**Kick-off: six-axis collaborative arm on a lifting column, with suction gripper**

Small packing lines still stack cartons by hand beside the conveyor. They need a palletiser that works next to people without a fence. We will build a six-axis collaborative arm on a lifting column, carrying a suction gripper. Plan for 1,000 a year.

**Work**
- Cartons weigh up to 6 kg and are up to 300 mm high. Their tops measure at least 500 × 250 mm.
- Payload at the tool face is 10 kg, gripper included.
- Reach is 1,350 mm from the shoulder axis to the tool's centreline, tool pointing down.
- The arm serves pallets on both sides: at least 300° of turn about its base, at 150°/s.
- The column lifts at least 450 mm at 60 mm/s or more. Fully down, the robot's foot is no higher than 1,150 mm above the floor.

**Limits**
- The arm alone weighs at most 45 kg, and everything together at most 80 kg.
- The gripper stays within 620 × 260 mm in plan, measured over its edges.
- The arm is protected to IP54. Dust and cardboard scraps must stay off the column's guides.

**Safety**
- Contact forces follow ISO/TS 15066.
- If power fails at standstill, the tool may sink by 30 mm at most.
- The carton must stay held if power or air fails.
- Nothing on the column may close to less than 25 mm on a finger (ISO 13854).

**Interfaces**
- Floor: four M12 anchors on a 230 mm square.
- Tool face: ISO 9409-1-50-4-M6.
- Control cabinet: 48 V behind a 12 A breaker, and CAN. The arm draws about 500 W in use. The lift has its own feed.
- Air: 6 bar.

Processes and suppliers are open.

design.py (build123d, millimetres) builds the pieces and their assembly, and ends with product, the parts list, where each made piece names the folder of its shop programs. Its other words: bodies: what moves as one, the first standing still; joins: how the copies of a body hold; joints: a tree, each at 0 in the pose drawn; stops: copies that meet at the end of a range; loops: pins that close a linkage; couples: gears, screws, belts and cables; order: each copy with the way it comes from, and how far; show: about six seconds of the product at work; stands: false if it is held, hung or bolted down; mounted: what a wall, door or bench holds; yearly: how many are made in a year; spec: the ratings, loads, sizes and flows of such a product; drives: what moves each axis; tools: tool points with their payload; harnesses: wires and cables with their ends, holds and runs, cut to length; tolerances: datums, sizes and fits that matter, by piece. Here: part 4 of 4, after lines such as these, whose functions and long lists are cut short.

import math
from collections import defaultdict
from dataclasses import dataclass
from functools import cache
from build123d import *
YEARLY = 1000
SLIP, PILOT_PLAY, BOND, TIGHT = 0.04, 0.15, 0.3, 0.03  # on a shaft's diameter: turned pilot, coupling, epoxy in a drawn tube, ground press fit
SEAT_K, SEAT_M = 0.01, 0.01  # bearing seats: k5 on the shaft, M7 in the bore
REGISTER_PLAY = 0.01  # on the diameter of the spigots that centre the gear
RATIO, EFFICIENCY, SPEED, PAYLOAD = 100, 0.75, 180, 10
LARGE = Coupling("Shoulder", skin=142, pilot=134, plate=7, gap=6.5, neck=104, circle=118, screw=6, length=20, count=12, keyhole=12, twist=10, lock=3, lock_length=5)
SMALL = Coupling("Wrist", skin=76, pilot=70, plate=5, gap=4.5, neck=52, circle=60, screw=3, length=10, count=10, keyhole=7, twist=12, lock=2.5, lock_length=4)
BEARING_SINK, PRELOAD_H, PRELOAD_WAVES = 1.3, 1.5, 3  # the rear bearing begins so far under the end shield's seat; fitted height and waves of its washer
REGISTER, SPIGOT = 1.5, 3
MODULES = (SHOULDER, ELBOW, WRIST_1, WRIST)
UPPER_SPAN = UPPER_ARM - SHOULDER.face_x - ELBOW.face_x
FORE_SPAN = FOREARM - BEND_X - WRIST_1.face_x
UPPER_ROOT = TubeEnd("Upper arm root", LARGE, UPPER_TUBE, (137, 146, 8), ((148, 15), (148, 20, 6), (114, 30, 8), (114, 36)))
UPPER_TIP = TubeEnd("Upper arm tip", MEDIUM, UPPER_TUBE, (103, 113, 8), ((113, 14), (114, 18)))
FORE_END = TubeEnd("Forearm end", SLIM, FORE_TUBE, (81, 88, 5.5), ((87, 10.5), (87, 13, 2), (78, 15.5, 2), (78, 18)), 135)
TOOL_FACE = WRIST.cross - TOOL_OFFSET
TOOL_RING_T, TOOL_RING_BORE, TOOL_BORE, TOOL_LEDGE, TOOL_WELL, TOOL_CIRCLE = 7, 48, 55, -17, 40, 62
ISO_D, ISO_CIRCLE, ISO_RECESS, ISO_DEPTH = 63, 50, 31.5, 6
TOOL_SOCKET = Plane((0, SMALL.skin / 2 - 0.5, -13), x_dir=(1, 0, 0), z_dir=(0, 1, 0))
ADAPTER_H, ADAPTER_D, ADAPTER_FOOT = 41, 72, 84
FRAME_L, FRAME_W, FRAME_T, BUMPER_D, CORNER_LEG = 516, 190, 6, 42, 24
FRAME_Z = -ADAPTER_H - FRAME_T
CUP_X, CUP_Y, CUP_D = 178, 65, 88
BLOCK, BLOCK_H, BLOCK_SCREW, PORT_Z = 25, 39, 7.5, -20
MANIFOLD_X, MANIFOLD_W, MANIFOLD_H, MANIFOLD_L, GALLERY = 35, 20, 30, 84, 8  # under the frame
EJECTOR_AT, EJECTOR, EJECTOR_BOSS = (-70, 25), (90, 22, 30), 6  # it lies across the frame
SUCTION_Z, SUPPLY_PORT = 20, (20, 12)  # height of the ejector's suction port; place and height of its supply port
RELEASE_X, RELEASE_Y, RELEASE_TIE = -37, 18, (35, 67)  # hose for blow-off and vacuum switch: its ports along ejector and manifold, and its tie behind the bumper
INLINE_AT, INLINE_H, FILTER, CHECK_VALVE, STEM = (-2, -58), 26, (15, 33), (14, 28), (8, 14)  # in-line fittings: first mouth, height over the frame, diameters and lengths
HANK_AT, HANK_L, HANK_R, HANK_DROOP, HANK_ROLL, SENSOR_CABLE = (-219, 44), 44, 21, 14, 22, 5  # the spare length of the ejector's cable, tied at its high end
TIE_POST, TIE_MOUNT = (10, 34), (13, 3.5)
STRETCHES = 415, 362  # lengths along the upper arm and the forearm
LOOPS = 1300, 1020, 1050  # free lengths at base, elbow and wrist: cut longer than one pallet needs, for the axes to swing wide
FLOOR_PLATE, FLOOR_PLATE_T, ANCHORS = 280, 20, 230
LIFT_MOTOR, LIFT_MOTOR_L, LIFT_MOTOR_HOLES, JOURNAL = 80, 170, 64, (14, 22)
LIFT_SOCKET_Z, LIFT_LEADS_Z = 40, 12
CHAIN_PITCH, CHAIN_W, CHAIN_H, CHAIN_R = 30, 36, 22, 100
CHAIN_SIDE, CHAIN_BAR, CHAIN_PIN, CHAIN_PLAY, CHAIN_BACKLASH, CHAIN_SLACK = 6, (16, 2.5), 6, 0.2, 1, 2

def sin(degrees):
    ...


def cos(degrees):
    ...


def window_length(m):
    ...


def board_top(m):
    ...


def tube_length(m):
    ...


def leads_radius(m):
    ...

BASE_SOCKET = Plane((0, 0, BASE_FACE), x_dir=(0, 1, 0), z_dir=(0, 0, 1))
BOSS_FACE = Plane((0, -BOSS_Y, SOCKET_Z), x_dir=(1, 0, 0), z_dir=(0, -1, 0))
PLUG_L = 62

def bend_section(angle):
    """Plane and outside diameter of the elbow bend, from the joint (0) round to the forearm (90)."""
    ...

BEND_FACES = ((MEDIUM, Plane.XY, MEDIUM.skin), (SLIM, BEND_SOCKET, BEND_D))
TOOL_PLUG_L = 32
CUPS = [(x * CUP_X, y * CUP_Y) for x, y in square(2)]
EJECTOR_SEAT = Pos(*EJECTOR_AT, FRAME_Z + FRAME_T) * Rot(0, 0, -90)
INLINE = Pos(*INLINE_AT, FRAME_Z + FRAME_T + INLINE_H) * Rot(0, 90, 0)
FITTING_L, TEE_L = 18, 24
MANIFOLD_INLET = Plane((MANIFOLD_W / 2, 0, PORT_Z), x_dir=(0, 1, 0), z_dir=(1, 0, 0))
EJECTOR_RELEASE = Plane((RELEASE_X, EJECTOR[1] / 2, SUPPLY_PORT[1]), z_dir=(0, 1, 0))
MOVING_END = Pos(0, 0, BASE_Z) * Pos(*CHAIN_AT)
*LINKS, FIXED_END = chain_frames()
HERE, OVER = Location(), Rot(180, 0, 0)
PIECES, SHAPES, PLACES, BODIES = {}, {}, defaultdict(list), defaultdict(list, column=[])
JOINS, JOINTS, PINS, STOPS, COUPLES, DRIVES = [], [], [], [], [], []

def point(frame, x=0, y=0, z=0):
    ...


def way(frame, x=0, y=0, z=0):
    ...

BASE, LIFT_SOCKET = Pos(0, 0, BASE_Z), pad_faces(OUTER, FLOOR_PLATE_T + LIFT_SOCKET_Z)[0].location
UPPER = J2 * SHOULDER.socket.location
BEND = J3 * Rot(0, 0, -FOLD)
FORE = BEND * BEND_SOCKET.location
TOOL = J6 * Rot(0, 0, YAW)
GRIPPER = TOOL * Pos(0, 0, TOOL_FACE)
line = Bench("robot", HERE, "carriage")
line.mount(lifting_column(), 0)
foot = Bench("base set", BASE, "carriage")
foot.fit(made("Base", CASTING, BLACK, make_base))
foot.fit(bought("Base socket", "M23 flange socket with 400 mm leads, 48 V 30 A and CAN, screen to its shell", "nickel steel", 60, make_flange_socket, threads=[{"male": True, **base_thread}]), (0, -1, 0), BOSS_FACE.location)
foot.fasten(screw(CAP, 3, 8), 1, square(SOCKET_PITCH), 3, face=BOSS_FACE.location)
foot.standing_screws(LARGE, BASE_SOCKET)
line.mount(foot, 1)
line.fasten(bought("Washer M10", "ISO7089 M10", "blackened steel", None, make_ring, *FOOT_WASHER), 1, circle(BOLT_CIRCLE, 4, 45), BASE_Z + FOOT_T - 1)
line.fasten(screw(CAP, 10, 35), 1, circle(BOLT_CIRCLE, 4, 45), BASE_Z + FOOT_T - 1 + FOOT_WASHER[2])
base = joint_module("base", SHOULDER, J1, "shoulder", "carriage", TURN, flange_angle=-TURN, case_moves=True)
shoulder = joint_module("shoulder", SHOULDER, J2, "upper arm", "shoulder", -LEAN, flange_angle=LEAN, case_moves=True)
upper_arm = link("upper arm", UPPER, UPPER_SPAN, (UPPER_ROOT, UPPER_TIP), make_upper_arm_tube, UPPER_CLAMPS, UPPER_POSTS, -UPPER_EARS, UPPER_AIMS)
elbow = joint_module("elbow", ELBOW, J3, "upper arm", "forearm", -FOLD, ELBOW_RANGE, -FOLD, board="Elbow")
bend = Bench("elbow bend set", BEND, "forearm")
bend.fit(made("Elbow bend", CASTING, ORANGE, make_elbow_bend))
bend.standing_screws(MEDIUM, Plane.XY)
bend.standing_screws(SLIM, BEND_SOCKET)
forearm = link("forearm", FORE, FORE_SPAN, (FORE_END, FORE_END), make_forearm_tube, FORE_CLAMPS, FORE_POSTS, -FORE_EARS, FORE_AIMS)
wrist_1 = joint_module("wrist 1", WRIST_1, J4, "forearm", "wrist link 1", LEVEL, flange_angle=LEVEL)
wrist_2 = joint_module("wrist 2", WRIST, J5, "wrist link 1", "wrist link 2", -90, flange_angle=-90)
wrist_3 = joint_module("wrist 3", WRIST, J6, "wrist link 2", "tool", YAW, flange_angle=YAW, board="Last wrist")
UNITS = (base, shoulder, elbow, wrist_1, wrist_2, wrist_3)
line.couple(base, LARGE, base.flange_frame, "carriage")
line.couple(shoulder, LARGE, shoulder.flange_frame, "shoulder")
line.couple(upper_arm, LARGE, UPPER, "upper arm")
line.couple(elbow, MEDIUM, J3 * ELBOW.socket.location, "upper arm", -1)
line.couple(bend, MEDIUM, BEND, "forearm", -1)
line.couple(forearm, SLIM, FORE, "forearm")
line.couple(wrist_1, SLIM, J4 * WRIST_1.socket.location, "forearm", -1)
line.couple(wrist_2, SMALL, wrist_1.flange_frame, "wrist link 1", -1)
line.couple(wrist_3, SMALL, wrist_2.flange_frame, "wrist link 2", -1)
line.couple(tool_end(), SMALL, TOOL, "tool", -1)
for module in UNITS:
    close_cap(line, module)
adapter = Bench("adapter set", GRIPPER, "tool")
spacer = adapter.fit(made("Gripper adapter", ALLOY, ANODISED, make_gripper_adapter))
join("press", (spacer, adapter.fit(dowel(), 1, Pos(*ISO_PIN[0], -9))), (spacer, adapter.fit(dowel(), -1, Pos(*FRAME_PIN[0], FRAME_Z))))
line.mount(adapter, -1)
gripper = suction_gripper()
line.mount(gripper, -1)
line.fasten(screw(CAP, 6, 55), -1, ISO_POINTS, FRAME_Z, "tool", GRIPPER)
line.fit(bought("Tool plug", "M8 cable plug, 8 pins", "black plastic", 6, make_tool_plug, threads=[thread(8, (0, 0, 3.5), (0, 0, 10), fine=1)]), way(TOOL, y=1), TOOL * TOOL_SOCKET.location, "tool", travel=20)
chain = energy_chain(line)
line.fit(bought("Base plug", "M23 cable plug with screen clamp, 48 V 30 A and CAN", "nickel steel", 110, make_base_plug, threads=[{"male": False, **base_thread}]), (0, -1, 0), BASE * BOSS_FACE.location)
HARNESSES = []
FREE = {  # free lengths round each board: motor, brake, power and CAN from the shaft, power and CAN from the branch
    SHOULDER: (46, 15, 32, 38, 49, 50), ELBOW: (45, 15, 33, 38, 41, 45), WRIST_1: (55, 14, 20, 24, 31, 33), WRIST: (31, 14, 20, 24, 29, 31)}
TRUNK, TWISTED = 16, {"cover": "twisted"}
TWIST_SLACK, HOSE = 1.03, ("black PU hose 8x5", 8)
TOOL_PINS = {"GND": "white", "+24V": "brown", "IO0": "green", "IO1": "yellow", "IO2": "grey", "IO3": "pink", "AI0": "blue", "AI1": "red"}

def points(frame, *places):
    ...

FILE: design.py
class Harness:
    def __init__(self, name, after=None):
        self.entry = {"name": name, **({"after": after} if after else {}), "ends": {}, "holds": {}, "runs": [], "wires": [], "cables": []}
        HARNESSES.append(self.entry)

    def plug(self, name, board, ref, **more):
        self.entry["ends"][name] = {"board": board, "ref": ref, **more}
        return name

    def end(self, name, on, by, frame, at, out, row=None, **more):
        self.entry["ends"][name] = {**({"on": on} if on else {}), "by": by, "at": point(frame, *at), "out": way(frame, *out), **({"row": way(frame, *row)} if row else {}), **more}
        return name

    def hold(self, name, frame, at, along, **by):
        self.entry["holds"][name] = {**by, "at": point(frame, *at), "along": way(frame, *along)}
        return name

    def run(self, start, length, end, *path, **more):
        self.entry["runs"].append({"via": [start, length, *path, end], **more})

    def wires(self, start, end, size, amps, colours):
        self.entry["wires"] += [[net, f"{start}.{pin}", f"{end}.{pin}", f"{size} {colour}", amps] for pin, (net, colour) in enumerate(colours.items(), 1)]

    def cable(self, kind, d, start, end, **more):
        self.entry["cables"].append({"kind": kind, "d": d, "from": start, "to": end, **more})

    def bus(self, first, second, gauge, amps):
        """From the end nearer to the supply; a thinner stretch leaves its board through a fuse."""
        self.wires(f"{first} power", f"{second} power", f"AWG{gauge} silicone", amps, {"+48V" if gauge == TRUNK else "+48V_OUT>+48V": "red", "GND": "black"})
        self.wires(f"{first} CAN", f"{second} CAN", "AWG26 silicone", 0.05, {"CANH": "white", "CANL": "blue"})

    def through_shaft(self, tag, unit):
        """From the board's inner sockets through the wire tube, in which the wires twist, to the bush in the output flange. They are laid with the axis in the middle of its range."""
        top, reach, (power, can) = board_top(unit.size), unit.size.rear.sockets[0], FREE[unit.size][2:4]
        rear = self.hold(f"{tag} rear bush", unit.frame, (0, 0, top - 0.75), (0, 0, 1), by=unit.rear_bush)
        front = self.hold(f"{tag} front bush", unit.frame, (0, 0, 0.75), (0, 0, 1), by=unit.front_bush)
        self.run(self.plug(f"{tag} power", unit.board, "J1", out=way(unit.frame, x=1)), power, rear, point(unit.frame, 0.22 * reach, -1.5, top - 0.35 * reach))
        self.run(self.plug(f"{tag} CAN", unit.board, "J2", fitted_in_place=True), can, rear, point(unit.frame, 0.25 * reach, 2, top - 0.35 * reach), **TWISTED)
        self.run(rear, round(TWIST_SLACK * top), front, **TWISTED)
        return front

    def through_branch(self, tag, unit):
        """From the board's outer sockets over its edge. Gives the breakout, and the way on past the motor and out by the branch."""
        m, (power, can) = unit.size, FREE[unit.size][4:]
        gap = (m.can + m.bore) / 4
        fork = self.hold(f"{tag} breakout", unit.frame, (gap, 0, m.seat), (0, 0, 1))
        self.run(self.plug(f"{tag} power", unit.board, "J3"), power, fork)
        self.run(self.plug(f"{tag} CAN", unit.board, "J4"), can, fork, point(unit.frame, m.rear.board_d / 2 - 5, 2.5, board_top(m)), **TWISTED)
        return fork, [point(unit.frame, gap + 1, 0, m.cross + window_length(m) / 2)]


def joint_leads(unit, gauge, amps):
    m, r, name = unit.size, unit.size.rear, unit.name.capitalize()
    h, frame = Harness(f"{name} motor leads", unit.board), unit.frame * Rot(0, 0, r.leads_angle)
    motor = h.end("motor", unit.stator, "lead", frame, (leads_radius(m), 0, m.stack_z + sum(m.motor[2:])), (0, 0, 1), (0, 1, 0), pitch=r.way / 6)
    h.run(motor, FREE[m][0], h.plug("board", unit.board, "J5"), point(frame, r.board_d / 2 - 4, 0, board_top(m) - 4))
    h.wires("motor", "board", f"AWG{gauge} PTFE", amps, {"MOTOR_U": "yellow", "MOTOR_V": "green", "MOTOR_W": "blue"})
    h, frame = Harness(f"{name} brake leads", unit.board), unit.frame * Rot(0, 0, r.solenoid_angle)
    brake = h.end("brake", unit.solenoid, "lead", frame, (r.board_d / 2 - 3, 0, m.seat + r.shield + r.solenoid[2]), (0, 0, 1), (0, 1, 0), pitch=1.2)
    h.run(brake, FREE[m][1], h.plug("board", unit.board, "J6"))
    h.wires("brake", "board", "AWG26 PTFE", 0.15, {"+48V": "red", "BRAKE": "black"})


INLET, OUTLET = BASE * BOSS_FACE.location, TOOL * TOOL_SOCKET.location
EJECTOR_FRAME = GRIPPER * EJECTOR_SEAT


def arm_wiring():
    # No coupling has a plug pair: each bus is drawn through shaft, tube and branch while the coupling is still open, and ends on the boards under the caps
    for unit, size in zip(UNITS, ((12, 21), (12, 21), (16, 10), (20, 4.5), (20, 3.2), (20, 3.2))):
        joint_leads(unit, *size)

    h = Harness("Base bus", "@base module")  # the socket's own leads, drawn up through the first joint as it is lowered
    h.run(h.end("socket", "Base socket-1", "lead", INLET, (0, 0, -12), (0, 0, -1), (1, 0, 0), pitch=4), 110, h.through_shaft("J1", base), **TWISTED)
    h.bus("socket", "J1", TRUNK, 10.5)
    for pin, wire in enumerate(h.entry["wires"], 1):
        wire[1] = f"socket.{pin}"

    for name, outer, inner, length, *size in (("Shoulder bus", 1, 2, 61, TRUNK, 9), ("Wrist 2 bus", 5, 4, 29, 20, 3), ("Wrist 3 bus", 6, 5, 29, 20, 2)):
        h = Harness(name, "@" + UNITS[max(outer, inner) - 1].name)
        fork, path = h.through_branch(f"J{outer}", UNITS[outer - 1])
        h.run(fork, length, h.through_shaft(f"J{inner}", UNITS[inner - 1]), *path, **TWISTED)
        h.bus(f"J{min(outer, inner)}", f"J{max(outer, inner)}", *size)

    h = Harness("Upper arm bus", "@elbow module")
    (root, up), (tip, down) = h.through_branch("J2", shoulder), h.through_branch("J3", elbow)
    h.run(root, 605, tip, *up, *points(UPPER, (5, 0, 10), (5, 0, UPPER_SPAN - 10)), *down, **TWISTED)
    h.bus("J2", "J3", TRUNK, 6)

    h = Harness("Forearm bus", "@wrist 1 module")
    fork, path = h.through_branch("J4", wrist_1)
    h.run(fork, 635, h.through_shaft("J3", elbow), *path, *points(FORE, (0, 0, FORE_SPAN - 10), (0, 0, 0)), point(BEND, *bend_section(45)[0].origin), **TWISTED)
    h.bus("J3", "J4", 20, 4)

    h = Harness("Tool bus", "@wrist 3 module")  # long enough to be plugged before the tool end goes on
    bush = h.through_shaft("J6", wrist_3)
    h.run(bush, 70, h.plug("tool power", "Tool board-1", "J1"), *points(TOOL, (5, -5, -7), (12, -14, -7), (0, -17, -8), (-3, -6, -11)))
    h.run(bush, 70, h.plug("tool CAN", "Tool board-1", "J2"), *points(TOOL, (-4, 5, -6), (-8, 14, -6), (4, 17, -8), (5, 4, -11)), **TWISTED)
    h.bus("J6", "tool", 24, 0.5)

    h = Harness("Tool socket leads", "Tool board-1")
    h.run(h.end("socket", "Tool socket-1", "lead", OUTLET, (0, 0, -6), (0, 0, -1), (1, 0, 0), pitch=0.8), 24, h.plug("board", "Tool board-1", "J3", fitted_in_place=True))
    h.wires("socket", "board", "AWG28 PTFE", 0.8, TOOL_PINS)


def hank_turn(out, up):
    """One turn of the hank from its tie, which lies at the origin: so far outside and above it."""
    r = HANK_R + out
    ends = ((HANK_R, (225, 270)), (HANK_R + HANK_L, (270, 315, 0, 45, 90)), (HANK_R, (90, 135, 180)))
    return [(x + r * cos(angle), r * sin(angle), up) for x, angles in ends for angle in angles]


def gripper_lines():
    h, top, r = Harness("Ejector cable"), FRAME_Z + FRAME_T, SENSOR_CABLE / 2 + 0.1
    plug = h.end("tool", "Tool socket-1", "M8 8", OUTLET, (0, 0, TOOL_PLUG_L), (0, 0, 1), drawn="Tool plug-1")
    valve = h.end("ejector", "Ejector-1", "lead", EJECTOR_FRAME, (-15, -EJECTOR[1] / 2, 14), (0, -1, 0))
    tie = h.hold("tie", GRIPPER * gripper.tie, (0, 0, TIE_MOUNT[1] + r), (0, -1, 0), tie="Tie mount-1")
    h.run(plug, 130, tie, *points(GRIPPER, (-20, 100, 14), (-40, 72, 0)))
    coil = GRIPPER * Pos(*HANK_AT, top + TIE_POST[1] + 2 * r) * Rot(0, HANK_DROOP, 0) * Rot(HANK_ROLL, 0, 0)
    knot = h.hold("hank", coil, (0, 0, 0), (0, -1, 0), tie="Tie post-1")
    h.run(tie, 175, knot, *points(GRIPPER, (-108, 62, 6), (-148, 66, 15), (-195, 66, 6)), dressed=True)
    turns = [p for out, up in ((3 * r, 0), (r, 2 * r), (r, 4 * r), (3 * r, 2 * r)) for p in hank_turn(out, up)]
    h.run(knot, 1140, valve, *points(coil, *turns[1:]), *points(GRIPPER, (-205, 12, -14), (-160, 14, -26), (-115, 36, -28)), dressed=True)
    h.cable("8x0.14 sensor cable", SENSOR_CABLE, plug, valve, cores=[[net, str(pin), str(pin), colour, 0.2] for pin, (net, colour) in enumerate(TOOL_PINS.items(), 1)])

    def hose(name, length, *ends, path=(), to_tie=0):
        """Each end is a fitting and a frame in its mouth, with z outward. A first length may lead to the tie on the frame."""
        h = Harness(name)
        start, end = [h.end(tag, copy, "fitting", GRIPPER * mouth, (0, 0, 0), (0, 0, 1)) for tag, (copy, mouth) in zip(("source", "port"), ends)]
        h.cable(*HOSE, start, end)
        if to_tie:
            held = h.hold("tie", GRIPPER * gripper.hose_tie, (0, 0, TIE_MOUNT[1] + HOSE[1] / 2 + 0.1), (1, 0, 0), tie="Tie mount-2")
            h.run(start, to_tie, held)
            start = held
        h.run(start, length, end, *points(GRIPPER, *path))

    hose("Suction hose", 92, ("Ejector-1", EJECTOR_SEAT * Pos(EJECTOR[0] / 2 + EJECTOR_BOSS, 0, SUCTION_Z) * Rot(0, 90, 0)), (gripper.filter, INLINE * OVER), path=[(-45, -57, -12)])
    hose("Vacuum feed hose", 160, (gripper.valve, INLINE * Pos(0, 0, FILTER[1] + CHECK_VALVE[1])), (gripper.inlet, Pos(MANIFOLD_X, 0, FRAME_Z) * MANIFOLD_INLET.offset(FITTING_L).location), path=[(115, -29, -41)])
    hose("Release hose", 205, ("Ejector-1", EJECTOR_SEAT * EJECTOR_RELEASE.offset(EJECTOR_BOSS).location),
         (gripper.release, Pos(MANIFOLD_X, RELEASE_Y, FRAME_Z) * MANIFOLD_INLET.offset(FITTING_L).location), path=[(135, 40, -50)], to_tie=89)
    for number, ((x, y), port) in enumerate(zip(CUPS, gripper.ports), 1):
        side = x / CUP_X
        start, end = MANIFOLD_X + side * TEE_L, x - side * (BLOCK / 2 + FITTING_L)
        hose(f"Cup hose {number}", math.ceil(1.002 * abs(end - start)), (gripper.tees[y < 0], Pos(start, y, FRAME_Z + PORT_Z) * Rot(0, 90 * side, 0)), (port, Pos(end, y, FRAME_Z + PORT_Z) * Rot(0, -90 * side, 0)))


def supply_lines():
    power, signals = {"U": "yellow", "V": "green", "W": "blue"}, {"BRAKE+": "red", "BRAKE-": "black", "+5V": "brown", "0V": "white", "DATA+": "grey", "DATA-": "pink"}
    for name, side, size, amps, colours in (("Lift motor leads", 1, "AWG16 PTFE", 10, power), ("Lift encoder leads", -1, "AWG24 PTFE", 0.3, signals)):  # looped to opposite sides, under the inner stage's lowest place
        h = Harness(name, "Lift motor-1")
        motor = h.end("motor", "Lift motor-1", "lead", HERE, (LIFT_MOTOR / 2, 5 * side, FLOOR_PLATE_T + LIFT_LEADS_Z), (1, 0, 0), (0, 0, 1), pitch=2.2)
        socket = h.end("socket", "Lift socket-1", "solder", LIFT_SOCKET, (5 * side, 0, -12), (0, 0, -1), (0, 1, 0), pitch=2.2)
        h.run(motor, 110, socket, point(HERE, 50, 42 * side, FLOOR_PLATE_T + (LIFT_LEADS_Z + LIFT_SOCKET_Z) / 2), **TWISTED)
        h.wires(motor, socket, size, amps, colours)

    def chain_run(h, z):
        """Between ties on the bars of both end brackets, at a height over the pivots."""
        bar = CHAIN_PITCH / 2 + 2, 0, z
        low, high = h.hold("lower tie", FIXED_END, bar, (-1, 0, 0), tie=chain.fixed), h.hold("upper tie", MOVING_END * Rot(0, 0, 180), bar, (-1, 0, 0), tie=chain.moving)
        h.run(low, round(len(LINKS) * CHAIN_PITCH + 2 * bar[0] + math.pi * z) + CHAIN_SLACK, high, chain=True)
        return low, high

    # The robot cable is tied along the inside of the chain's bend, and goes on to the control box
    h = Harness("Robot cable")
    low, high = chain_run(h, -CHAIN_H / 2 - 5.1)
    h.run(h.end("box", None, "open", BASE, (-75, -140, -265), (3, 1, 3)), 376, low, *points(BASE, (-30, -130, -228), (50, -110, -207), (185, -65, -235)))
    h.run(high, 400, h.end("base", "Base socket-1", "M23 6", INLET, (0, 0, PLUG_L), (0, 0, 1), drawn="Base plug-1"), *points(BASE, (215, -58, 44), (165, -112, 20), (115, -175, 0), (58, -236, 5), (10, -218, 24)))
    h.cable("2x2.5 + 2x0.25 screened robot cable", 10, "box", "base",
            cores=[["+48V", "1", "1", "red 2.5 mm2", 10.5], ["GND", "2", "2", "black 2.5 mm2", 10.5], ["CANH", "3", "3", "white 0.25 mm2", 0.05], ["CANL", "4", "4", "blue 0.25 mm2", 0.05]])

    h, sheath = Harness("Air line"), {"cover": "conduit 26"}
    low, high = chain_run(h, CHAIN_BAR[1] + (HOSE[1] - CHAIN_H) / 2 + 0.1)
    start, *clips, end = [h.hold(name, frame, (0, 0, 0), (0, 1, 0), by=copy) for name, (copy, frame) in
                          zip(("feed", "holder 1", "holder 2", "holder 3", "holder 4", "clip"), (chain.feed, *upper_arm.holders, *forearm.holders, gripper.clip))]
    h.run(h.end("supply", None, "open", BASE, (100, -130, -340), (1, 1, 1)), 220, low, *points(BASE, (145, -85, -290), (200, -48, -266)))
    h.run(high, 170, start, *points(chain.shank, (55, 0, 3), (0, 0, 0), (-15, 7, 0)))
    h.run(start, LOOPS[0], clips[0], *points(BASE, (120, 160, 60), (190, 380, 20), (300, 480, 130), (270, 420, 270), (130, 290, 320)), **sheath)
    h.run(clips[0], STRETCHES[0], clips[1], **sheath)
    h.run(clips[1], LOOPS[1], clips[2], *points(BASE, (-150, 250, 735), (-140, 305, 860), (-200, 290, 985), (-300, 200, 1000), (-395, 100, 890)), **sheath)
    h.run(clips[2], STRETCHES[1], clips[3], **sheath)
    h.run(clips[3], LOOPS[2], end, *points(GRIPPER, (110, -245, 160), (45, -400, 120), (-85, -465, 70), (-200, -370, 25), (-195, -205, 8)), **sheath)
    h.run(end, 92, h.end("ejector", "Ejector-1", "fitting", EJECTOR_FRAME, (SUPPLY_PORT[0], -EJECTOR[1] / 2 - EJECTOR_BOSS, SUPPLY_PORT[1]), (0, -1, 0)))
    h.cable(*HOSE, "supply", "ejector")


arm_wiring()
gripper_lines()
supply_lines()


def copies(piece):
    make, *sizes = SHAPES[piece]
    shape = make(*sizes)
    return [place * shape for place in PLACES[piece]]


if __name__ == "__main__":
    assembly = Compound(children=[
        *copies("Slide pad"),  # Slide pad
        *copies("Pad adjuster"),  # Pad adjuster
        *copies("Inner stage"),  # Inner stage
        *copies("Outer stage"),  # Outer stage
        *copies("Nut plate"),  # Nut plate
        *copies("Floor plate"),  # Floor plate
        *copies("Wiper"),  # Wiper
        *copies("Top plate"),  # Top plate
        *copies("Adapter plate"),  # Adapter plate
        *copies("Chain stay"),  # Chain stay
        *copies("Chain bracket"),  # Chain bracket
        *copies("Base"),  # Base
        *copies("Shoulder housing"),  # Shoulder housing
        *copies("Shoulder stator support"),  # Shoulder stator support
        *copies("Shoulder motor shaft"),  # Shoulder motor shaft
        *copies("Shoulder end shield"),  # Shoulder end shield
        *copies("Arm brake hub"),  # Arm brake hub
        *copies("Arm brake ring"),  # Arm brake ring
        *copies("Arm pressure plate"),  # Arm pressure plate
        *copies("Arm clutch nut"),  # Arm clutch nut
        *copies("Shoulder sealing band"),  # Shoulder sealing band
        *copies("Shoulder cover ring"),  # Shoulder cover ring
        *copies("Shoulder output flange"),  # Shoulder output flange
        *copies("Arm tube hub"),  # Arm tube hub
        *copies("Shoulder wire tube"),  # Shoulder wire tube
        *copies("Arm driver board"),  # Arm driver board
        *copies("Upper arm tube"),  # Upper arm tube
        *copies("Upper arm clamp"),  # Upper arm clamp
        *copies("Holder post"),  # Holder post
        *copies("Upper arm root"),  # Upper arm root
        *copies("Upper arm root band"),  # Upper arm root band
        *copies("Upper arm tip"),  # Upper arm tip
        *copies("Upper arm tip band"),  # Upper arm tip band
        *copies("Elbow housing"),  # Elbow housing
        *copies("Elbow stator support"),  # Elbow stator support
        *copies("Elbow motor shaft"),  # Elbow motor shaft
        *copies("Elbow end shield"),  # Elbow end shield
        *copies("Elbow sealing band"),  # Elbow sealing band
        *copies("Elbow cover ring"),  # Elbow cover ring
        *copies("Elbow output flange"),  # Elbow output flange
        *copies("Elbow wire tube"),  # Elbow wire tube
        *copies("Elbow driver board"),  # Elbow driver board
        *copies("Elbow bend"),  # Elbow bend
        *copies("Forearm tube"),  # Forearm tube
        *copies("Forearm clamp"),  # Forearm clamp
        *copies("Forearm end"),  # Forearm end
        *copies("Forearm end band"),  # Forearm end band
        *copies("First wrist housing"),  # First wrist housing
        *copies("First wrist stator support"),  # First wrist stator support
        *copies("First wrist motor shaft"),  # First wrist motor shaft
        *copies("First wrist end shield"),  # First wrist end shield
        *copies("Wrist brake hub"),  # Wrist brake hub
        *copies("Wrist brake ring"),  # Wrist brake ring
        *copies("Wrist pressure plate"),  # Wrist pressure plate
        *copies("Wrist clutch nut"),  # Wrist clutch nut
        *copies("Wrist sealing band"),  # Wrist sealing band
        *copies("Wrist cover ring"),  # Wrist cover ring
        *copies("Wrist output flange"),  # Wrist output flange
        *copies("Wrist tube hub"),  # Wrist tube hub
        *copies("First wrist wire tube"),  # First wrist wire tube
        *copies("Wrist driver board"),  # Wrist driver board
        *copies("Wrist housing"),  # Wrist housing
        *copies("Wrist stator support"),  # Wrist stator support
        *copies("Wrist motor shaft"),  # Wrist motor shaft
        *copies("Wrist end shield"),  # Wrist end shield
        *copies("Wrist wire tube"),  # Wrist wire tube
        *copies("Last wrist driver board"),  # Last wrist driver board
        *copies("Tool flange"),  # Tool flange
        *copies("Tool board"),  # Tool board
        *copies("Tool ring"),  # Tool ring
        *copies("Shoulder cap gasket"),  # Shoulder cap gasket
        *copies("Shoulder cap"),  # Shoulder cap
        *copies("Elbow cap gasket"),  # Elbow cap gasket
        *copies("Elbow cap"),  # Elbow cap
        *copies("First wrist cap gasket"),  # First wrist cap gasket
        *copies("First wrist cap"),  # First wrist cap
        *copies("Wrist cap gasket"),  # Wrist cap gasket
        *copies("Wrist cap"),  # Wrist cap
        *copies("Gripper adapter"),  # Gripper adapter
        *copies("Gripper frame"),  # Gripper frame
        *copies("Vacuum manifold"),  # Vacuum manifold
        *copies("Cup block"),  # Cup block
        *copies("Conduit ramp"),  # Conduit ramp
        *copies("Long bumper"),  # Long bumper
        *copies("Short bumper"),  # Short bumper
        *copies("Cap screw M8x25, thread lock"),  # Cap screw M8x25, thread lock
        *copies("Ball screw"),  # Ball screw
        *copies("Ball nut"),  # Ball nut
        *copies("Stop washer"),  # Stop washer
        *copies("Cap screw M8x20, thread lock"),  # Cap screw M8x20, thread lock
        *copies("Cap screw M6x20, thread lock"),  # Cap screw M6x20, thread lock
        *copies("Cross pin"),  # Cross pin
        *copies("Stop collar"),  # Stop collar
        *copies("Lift motor"),  # Lift motor
        *copies("Lift motor shaft"),  # Lift motor shaft
        *copies("Button screw M6x16, thread lock"),  # Button screw M6x16, thread lock
        *copies("Motor washer"),  # Motor washer
        *copies("Lift socket"),  # Lift socket
        *copies("Cap screw M3x8, thread lock"),  # Cap screw M3x8, thread lock
        *copies("Wiper felt"),  # Wiper felt
        *copies("Spacer sleeve"),  # Spacer sleeve
        *copies("Button screw M8x20, thread lock"),  # Button screw M8x20, thread lock
        *copies("Cap screw M8x35, thread lock"),  # Cap screw M8x35, thread lock
        *copies("Nut M8"),  # Nut M8
        *copies("Dowel"),  # Dowel
        *copies("Button screw M5x12, thread lock"),  # Button screw M5x12, thread lock
        *copies("Cap screw M6x16, thread lock"),  # Cap screw M6x16, thread lock
        *copies("Cap screw M4x10, thread lock"),  # Cap screw M4x10, thread lock
        *copies("Chain moving end"),  # Chain moving end
        *copies("Chain link"),  # Chain link
        *copies("Chain fixed end"),  # Chain fixed end
        *copies("Chain tie"),  # Chain tie
        *copies("Nut M5"),  # Nut M5
        *copies("Conduit holder"),  # Conduit holder
        *copies("Conduit ball"),  # Conduit ball
        *copies("Conduit end clamp"),  # Conduit end clamp
        *copies("Conduit elbow"),  # Conduit elbow
        *copies("Button screw M4x10, thread lock"),  # Button screw M4x10, thread lock
        *copies("Base socket"),  # Base socket
        *copies("Coupling washer M6"),  # Coupling washer M6
        *copies("Coupling screw M6x20, thread lock"),  # Coupling screw M6x20, thread lock
        *copies("Washer M10"),  # Washer M10
        *copies("Cap screw M10x35, thread lock"),  # Cap screw M10x35, thread lock
        *copies("Shoulder roller bearing inner ring"),  # Shoulder roller bearing inner ring
        *copies("Shoulder roller bearing outer ring"),  # Shoulder roller bearing outer ring
        *copies("Shoulder flexspline"),  # Shoulder flexspline
        *copies("Shoulder circular spline"),  # Shoulder circular spline
        *copies("Bearing 6806 inner ring"),  # Bearing 6806 inner ring
        *copies("Bearing 6806 outer ring"),  # Bearing 6806 outer ring
        *copies("Shoulder stator"),  # Shoulder stator
        *copies("Shoulder rotor"),  # Shoulder rotor
        *copies("Cap screw M4x16, thread lock"),  # Cap screw M4x16, thread lock
        *copies("Standoff M4x38"),  # Standoff M4x38
        *copies("Arm preload washer"),  # Arm preload washer
        *copies("Arm brake key"),  # Arm brake key
        *copies("Arm friction facing"),  # Arm friction facing
        *copies("Shoulder clutch spring"),  # Shoulder clutch spring
        *copies("Bearing 6702 inner ring"),  # Bearing 6702 inner ring
        *copies("Bearing 6702 outer ring"),  # Bearing 6702 outer ring
        *copies("Arm shaft seal"),  # Arm shaft seal
        *copies("Shoulder wave generator"),  # Shoulder wave generator
        *copies("Arm tube seal"),  # Arm tube seal
        *copies("Cap screw M5x65, thread lock"),  # Cap screw M5x65, thread lock
        *copies("Arm wire bush"),  # Arm wire bush
        *copies("Arm brake solenoid"),  # Arm brake solenoid
        *copies("Arm brake pin"),  # Arm brake pin
        *copies("Motor encoder ring"),  # Motor encoder ring
        *copies("Standoff M3x18"),  # Standoff M3x18
        *copies("Arm encoder shim"),  # Arm encoder shim
        *copies("Arm output encoder ring"),  # Arm output encoder ring
        *copies("Cap screw M3x5, thread lock"),  # Cap screw M3x5, thread lock
        *copies("Cap screw M5x16, thread lock"),  # Cap screw M5x16, thread lock
        *copies("Clocking pin"),  # Clocking pin
        *copies("Elbow roller bearing inner ring"),  # Elbow roller bearing inner ring
        *copies("Elbow roller bearing outer ring"),  # Elbow roller bearing outer ring
        *copies("Elbow flexspline"),  # Elbow flexspline
        *copies("Elbow circular spline"),  # Elbow circular spline
        *copies("Elbow stator"),  # Elbow stator
        *copies("Elbow rotor"),  # Elbow rotor
        *copies("Standoff M4x31"),  # Standoff M4x31
        *copies("Elbow clutch spring"),  # Elbow clutch spring
        *copies("Elbow wave generator"),  # Elbow wave generator
        *copies("Cap screw M4x50, thread lock"),  # Cap screw M4x50, thread lock
        *copies("Coupling washer M5"),  # Coupling washer M5
        *copies("Coupling screw M5x16, thread lock"),  # Coupling screw M5x16, thread lock
        *copies("Coupling washer M4"),  # Coupling washer M4
        *copies("Coupling screw M4x12, thread lock"),  # Coupling screw M4x12, thread lock
        *copies("Wrist roller bearing inner ring"),  # Wrist roller bearing inner ring
        *copies("Wrist roller bearing outer ring"),  # Wrist roller bearing outer ring
        *copies("Wrist flexspline"),  # Wrist flexspline
        *copies("Cap screw M5x12, thread lock"),  # Cap screw M5x12, thread lock
        *copies("Wrist circular spline"),  # Wrist circular spline
        *copies("Bearing 6704 inner ring"),  # Bearing 6704 inner ring
        *copies("Bearing 6704 outer ring"),  # Bearing 6704 outer ring
        *copies("First wrist stator"),  # First wrist stator
        *copies("First wrist rotor"),  # First wrist rotor
        *copies("Cap screw M3x10, thread lock"),  # Cap screw M3x10, thread lock
        *copies("Standoff M3x33"),  # Standoff M3x33
        *copies("Wrist preload washer"),  # Wrist preload washer
        *copies("Wrist brake key"),  # Wrist brake key
        *copies("Wrist friction facing"),  # Wrist friction facing
        *copies("First wrist clutch spring"),  # First wrist clutch spring
        *copies("Bearing 6700 inner ring"),  # Bearing 6700 inner ring
        *copies("Bearing 6700 outer ring"),  # Bearing 6700 outer ring
        *copies("Wrist shaft seal"),  # Wrist shaft seal
        *copies("Wrist wave generator"),  # Wrist wave generator
        *copies("Cap screw M2x5, thread lock"),  # Cap screw M2x5, thread lock
        *copies("Wrist tube seal"),  # Wrist tube seal
        *copies("Cap screw M3x40, thread lock"),  # Cap screw M3x40, thread lock
        *copies("Cap screw M4x12, thread lock"),  # Cap screw M4x12, thread lock
        *copies("Wrist wire bush"),  # Wrist wire bush
        *copies("Wrist brake solenoid"),  # Wrist brake solenoid
        *copies("Wrist brake pin"),  # Wrist brake pin
        *copies("Standoff M2.5x15"),  # Standoff M2.5x15
        *copies("Wrist encoder shim"),  # Wrist encoder shim
        *copies("Wrist output encoder ring"),  # Wrist output encoder ring
        *copies("Cap screw M2.5x5, thread lock"),  # Cap screw M2.5x5, thread lock
        *copies("Wrist stator"),  # Wrist stator
        *copies("Wrist rotor"),  # Wrist rotor
        *copies("Standoff M3x26"),  # Standoff M3x26
        *copies("Wrist clutch spring"),  # Wrist clutch spring
        *copies("Coupling washer M3"),  # Coupling washer M3
        *copies("Coupling screw M3x10, thread lock"),  # Coupling screw M3x10, thread lock
        *copies("Cap screw M2.5x4, thread lock"),  # Cap screw M2.5x4, thread lock
        *copies("Tool socket"),  # Tool socket
        *copies("Countersunk screw M2.5x12, thread lock"),  # Countersunk screw M2.5x12, thread lock
        *copies("Thermal pad"),  # Thermal pad
        *copies("Cap screw M4x8, thread lock"),  # Cap screw M4x8, thread lock
        *copies("Hose fitting"),  # Hose fitting
        *copies("Ejector"),  # Ejector
        *copies("Tie mount"),  # Tie mount
        *copies("Tie post"),  # Tie post
        *copies("Filter clip"),  # Filter clip
        *copies("In-line filter"),  # In-line filter
        *copies("In-line check valve"),  # In-line check valve
        *copies("Tee fitting"),  # Tee fitting
        *copies("Suction cup"),  # Suction cup
        *copies("Conduit clip"),  # Conduit clip
        *copies("Cap screw M5x10, thread lock"),  # Cap screw M5x10, thread lock
        *copies("Corner guard"),  # Corner guard
        *copies("Cap screw M6x55, thread lock"),  # Cap screw M6x55, thread lock
        *copies("Tool plug"),  # Tool plug
        *copies("Base plug"),  # Base plug
    ])


def fits(*features, datums=(), faces=()):
    """Each feature is a band of size, a point on its face and, where it must run true to the datums, the diameter of its zone. Each face is its band along the axis, and a point on it."""
    return {"general": "ISO 2768-mK", **({"datums": [list(at) for at in datums]} if datums else {}),
            "features": [{"at": list(at), "size": size, "ra": 1.6, **({"position": zone[0]} if zone else {})} for size, at, *zone in features] + [{"at": list(at), "place": band} for band, at in faces]}


def wall(d, z):
    return 0, d / 2, z


def pilot_wall(c, face):
    return "H8", point(face.location, *wall(c.pilot, c.plate / 2))


def spigot_wall(c):
    return "h8", wall(c.pilot - PILOT_PLAY, c.plate / 2)


def joint_fits(m):
    """The lengths keep the encoder's shim within its set, the wire tube's end within the ring, and the bearings' preload."""
    g, r = m.gear, m.rear
    bearing_seat, collar, ball_seat = wall(g.d, g.cup_z - 2), wall(g.d - REGISTER_PLAY, g.web_z + 2), r.bearing[2] - SEAT_M
    shield_spigot, journal, tube = wall(m.motor[0] + SLIP - REGISTER_PLAY, -SPIGOT / 2), wall(r.bearing[1] + SEAT_K, g.floor - 2), r.tube_bore + 0.6
    return {
        f"{m.name} housing": fits(pilot_wall(m.side, m.socket), ("H7", bearing_seat), ("H7", wall(g.d, g.web_z), 0.025), datums=(wall(g.d - 2, g.cup_z), bearing_seat),
                                  faces=((0.05, wall(g.d - 2, g.ring_z)), (0.1, wall(g.nose + 2, g.front)))),
        f"{m.name} stator support": fits(("h6", collar), ("JS7", wall(ball_seat, g.floor - 2), 0.03), ("H7", wall(m.motor[0] + SLIP, m.seat - 2), 0.03), datums=(wall(g.d - 2, g.web_z), collar),
                                         faces=((0.05, wall(r.bearing[2] - 1, g.bearing_z)), (0.05, wall(m.motor[0] + 3, m.seat)))),
        f"{m.name} end shield": fits(("h6", shield_spigot), ("H7", wall(r.bearing[2], 2), 0.02), datums=(wall(m.bore - 4, 0), shield_spigot),
                                     faces=((0.05, wall(r.bearing[2], r.shield)), (0.05, wall(r.bearing[2] - 1, r.pocket)))),
        f"{m.name} motor shaft": fits(("js5", journal), ("js5", wall(r.bearing[1] + SEAT_K, m.seat + 2)), ("js5", wall(r.tube_bearing[2] + SEAT_K, m.seat + r.hub_z + 2)),
                                      datums=(wall(r.bearing[1] + 0.8, g.floor), journal),
                                      faces=((0.05, wall(r.tube_bearing[2] - 1.3, m.seat + r.shaft_end)), (0.05, wall(r.bearing[1] + 0.8, m.seat - BEARING_SINK)))),
        f"{m.name} wire tube": fits(datums=[wall(tube, 0)], faces=[(0.1, wall(tube, tube_length(m)))]),
        f"{r.name} brake hub": fits(("JS6", wall(r.tube_bearing[2] - SEAT_M, 2))),
        f"{g.name} output flange": fits(spigot_wall(g.out), ("h7", wall(g.bore - SLIP, g.nose_z + SPIGOT / 2)), datums=[wall(g.race - 4, g.nose_z)],
                                        faces=((0.05, wall(r.disc[0] + 1.5, 0)), (0.05, wall(r.disc[0] - 1, r.disc[2]))))}

TOLERANCES = {
    "Base": fits(pilot_wall(LARGE, BASE_SOCKET)),
    "Elbow bend": fits(*[pilot_wall(c, face) for c, face, _ in BEND_FACES]),
    "Tool ring": fits(pilot_wall(SMALL, Plane.XY), ("h8", wall(TOOL_BORE - SLIP, -TOOL_RING_T - 0.5))),
    "Tool flange": fits(("H7", wall(ISO_RECESS, TOOL_FACE + ISO_DEPTH / 2)), ("H8", wall(-TOOL_BORE, -TOOL_RING_T - 2))),
    "Gripper adapter": fits(*[("h7", wall(ISO_RECESS - SLIP, z)) for z in (2, -ADAPTER_H - 2)]),
    "Gripper frame": fits(("H7", wall(ISO_RECESS, FRAME_T / 2))),
    **{e.name: fits(spigot_wall(e.coupling)) for e in (UPPER_ROOT, UPPER_TIP, FORE_END)},
    **{name: entry for m in MODULES for name, entry in joint_fits(m).items()},
    "together": [["Upper arm tube", "Upper arm root"], ["Upper arm tube", "Upper arm tip"], ["Forearm tube", "Forearm end"]],  # in the bonding fixture, which holds both ends by pilot and notch
}
VACUUM = [  # manifold to a tee, and a hose fitting to its cup; hoses join them
    ((MANIFOLD_X + MANIFOLD_W / 2 + FITTING_L - 1, 0, FRAME_Z + PORT_Z), (MANIFOLD_X + TEE_L - 1, CUP_Y, FRAME_Z + PORT_Z)),
    ((CUP_X - BLOCK / 2 - FITTING_L + 1, CUP_Y, FRAME_Z + PORT_Z), (CUP_X, CUP_Y, FRAME_Z - BLOCK_H - 24))]

product = {
    "name": "Six-axis collaborative robot arm with suction gripper, on a lifting column",
    "yearly": YEARLY,
    "pieces": PIECES,
    "bodies": dict(BODIES),
    "joins": JOINS,
    "joints": JOINTS,
    "stops": STOPS,
    "loops": PINS,
    "couples": COUPLES,
    "drives": DRIVES,
    "tools": [{"on": "Tool flange-1", "at": point(GRIPPER), "payload_kg": PAYLOAD}],
    "harnesses": HARNESSES,
    "tolerances": TOLERANCES,
    "order": line.steps,
    "show": [
        {"move": {"shoulder": -20, "elbow": 4, "wrist 1": -16, "lift": -50}, "seconds": 1},
        {"move": {"shoulder": 12, "elbow": 8, "wrist 1": 20, "lift": 10}, "seconds": 1},
        {"move": {"base": 90, "wrist 3": -90, "lift": 120}, "seconds": 1.5},
        {"move": {"shoulder": -40, "elbow": 55, "wrist 1": 15, "lift": 190}, "seconds": 1},
        {"move": {"base": -45, "shoulder": 15, "elbow": -10, "wrist 1": 5, "wrist 2": 20, "wrist 3": 90, "lift": 75}, "seconds": 1.8},
        {"move": {"base": 0, "shoulder": 0, "elbow": 0, "wrist 1": 0, "wrist 2": 0, "wrist 3": 0, "lift": 0}, "seconds": 1},
    ],
    "stands": False,  # four M12 floor anchors, which come with the site
    "mounted": ["Floor plate-1"],
    "spec": {"grams": 38500 + 3000 + 25000,  # the arm; gripper and column are estimates
             "volts": 48, "watts": 500, "ip": 54, "mates": [["Tool flange-1", "PCD 50"]],
             "flows": [{"of": "air", "bar": 0.6, "in": point(GRIPPER, *cup), "out": point(GRIPPER, *pump), "bore": 5} for pump, cup in VACUUM]},
}
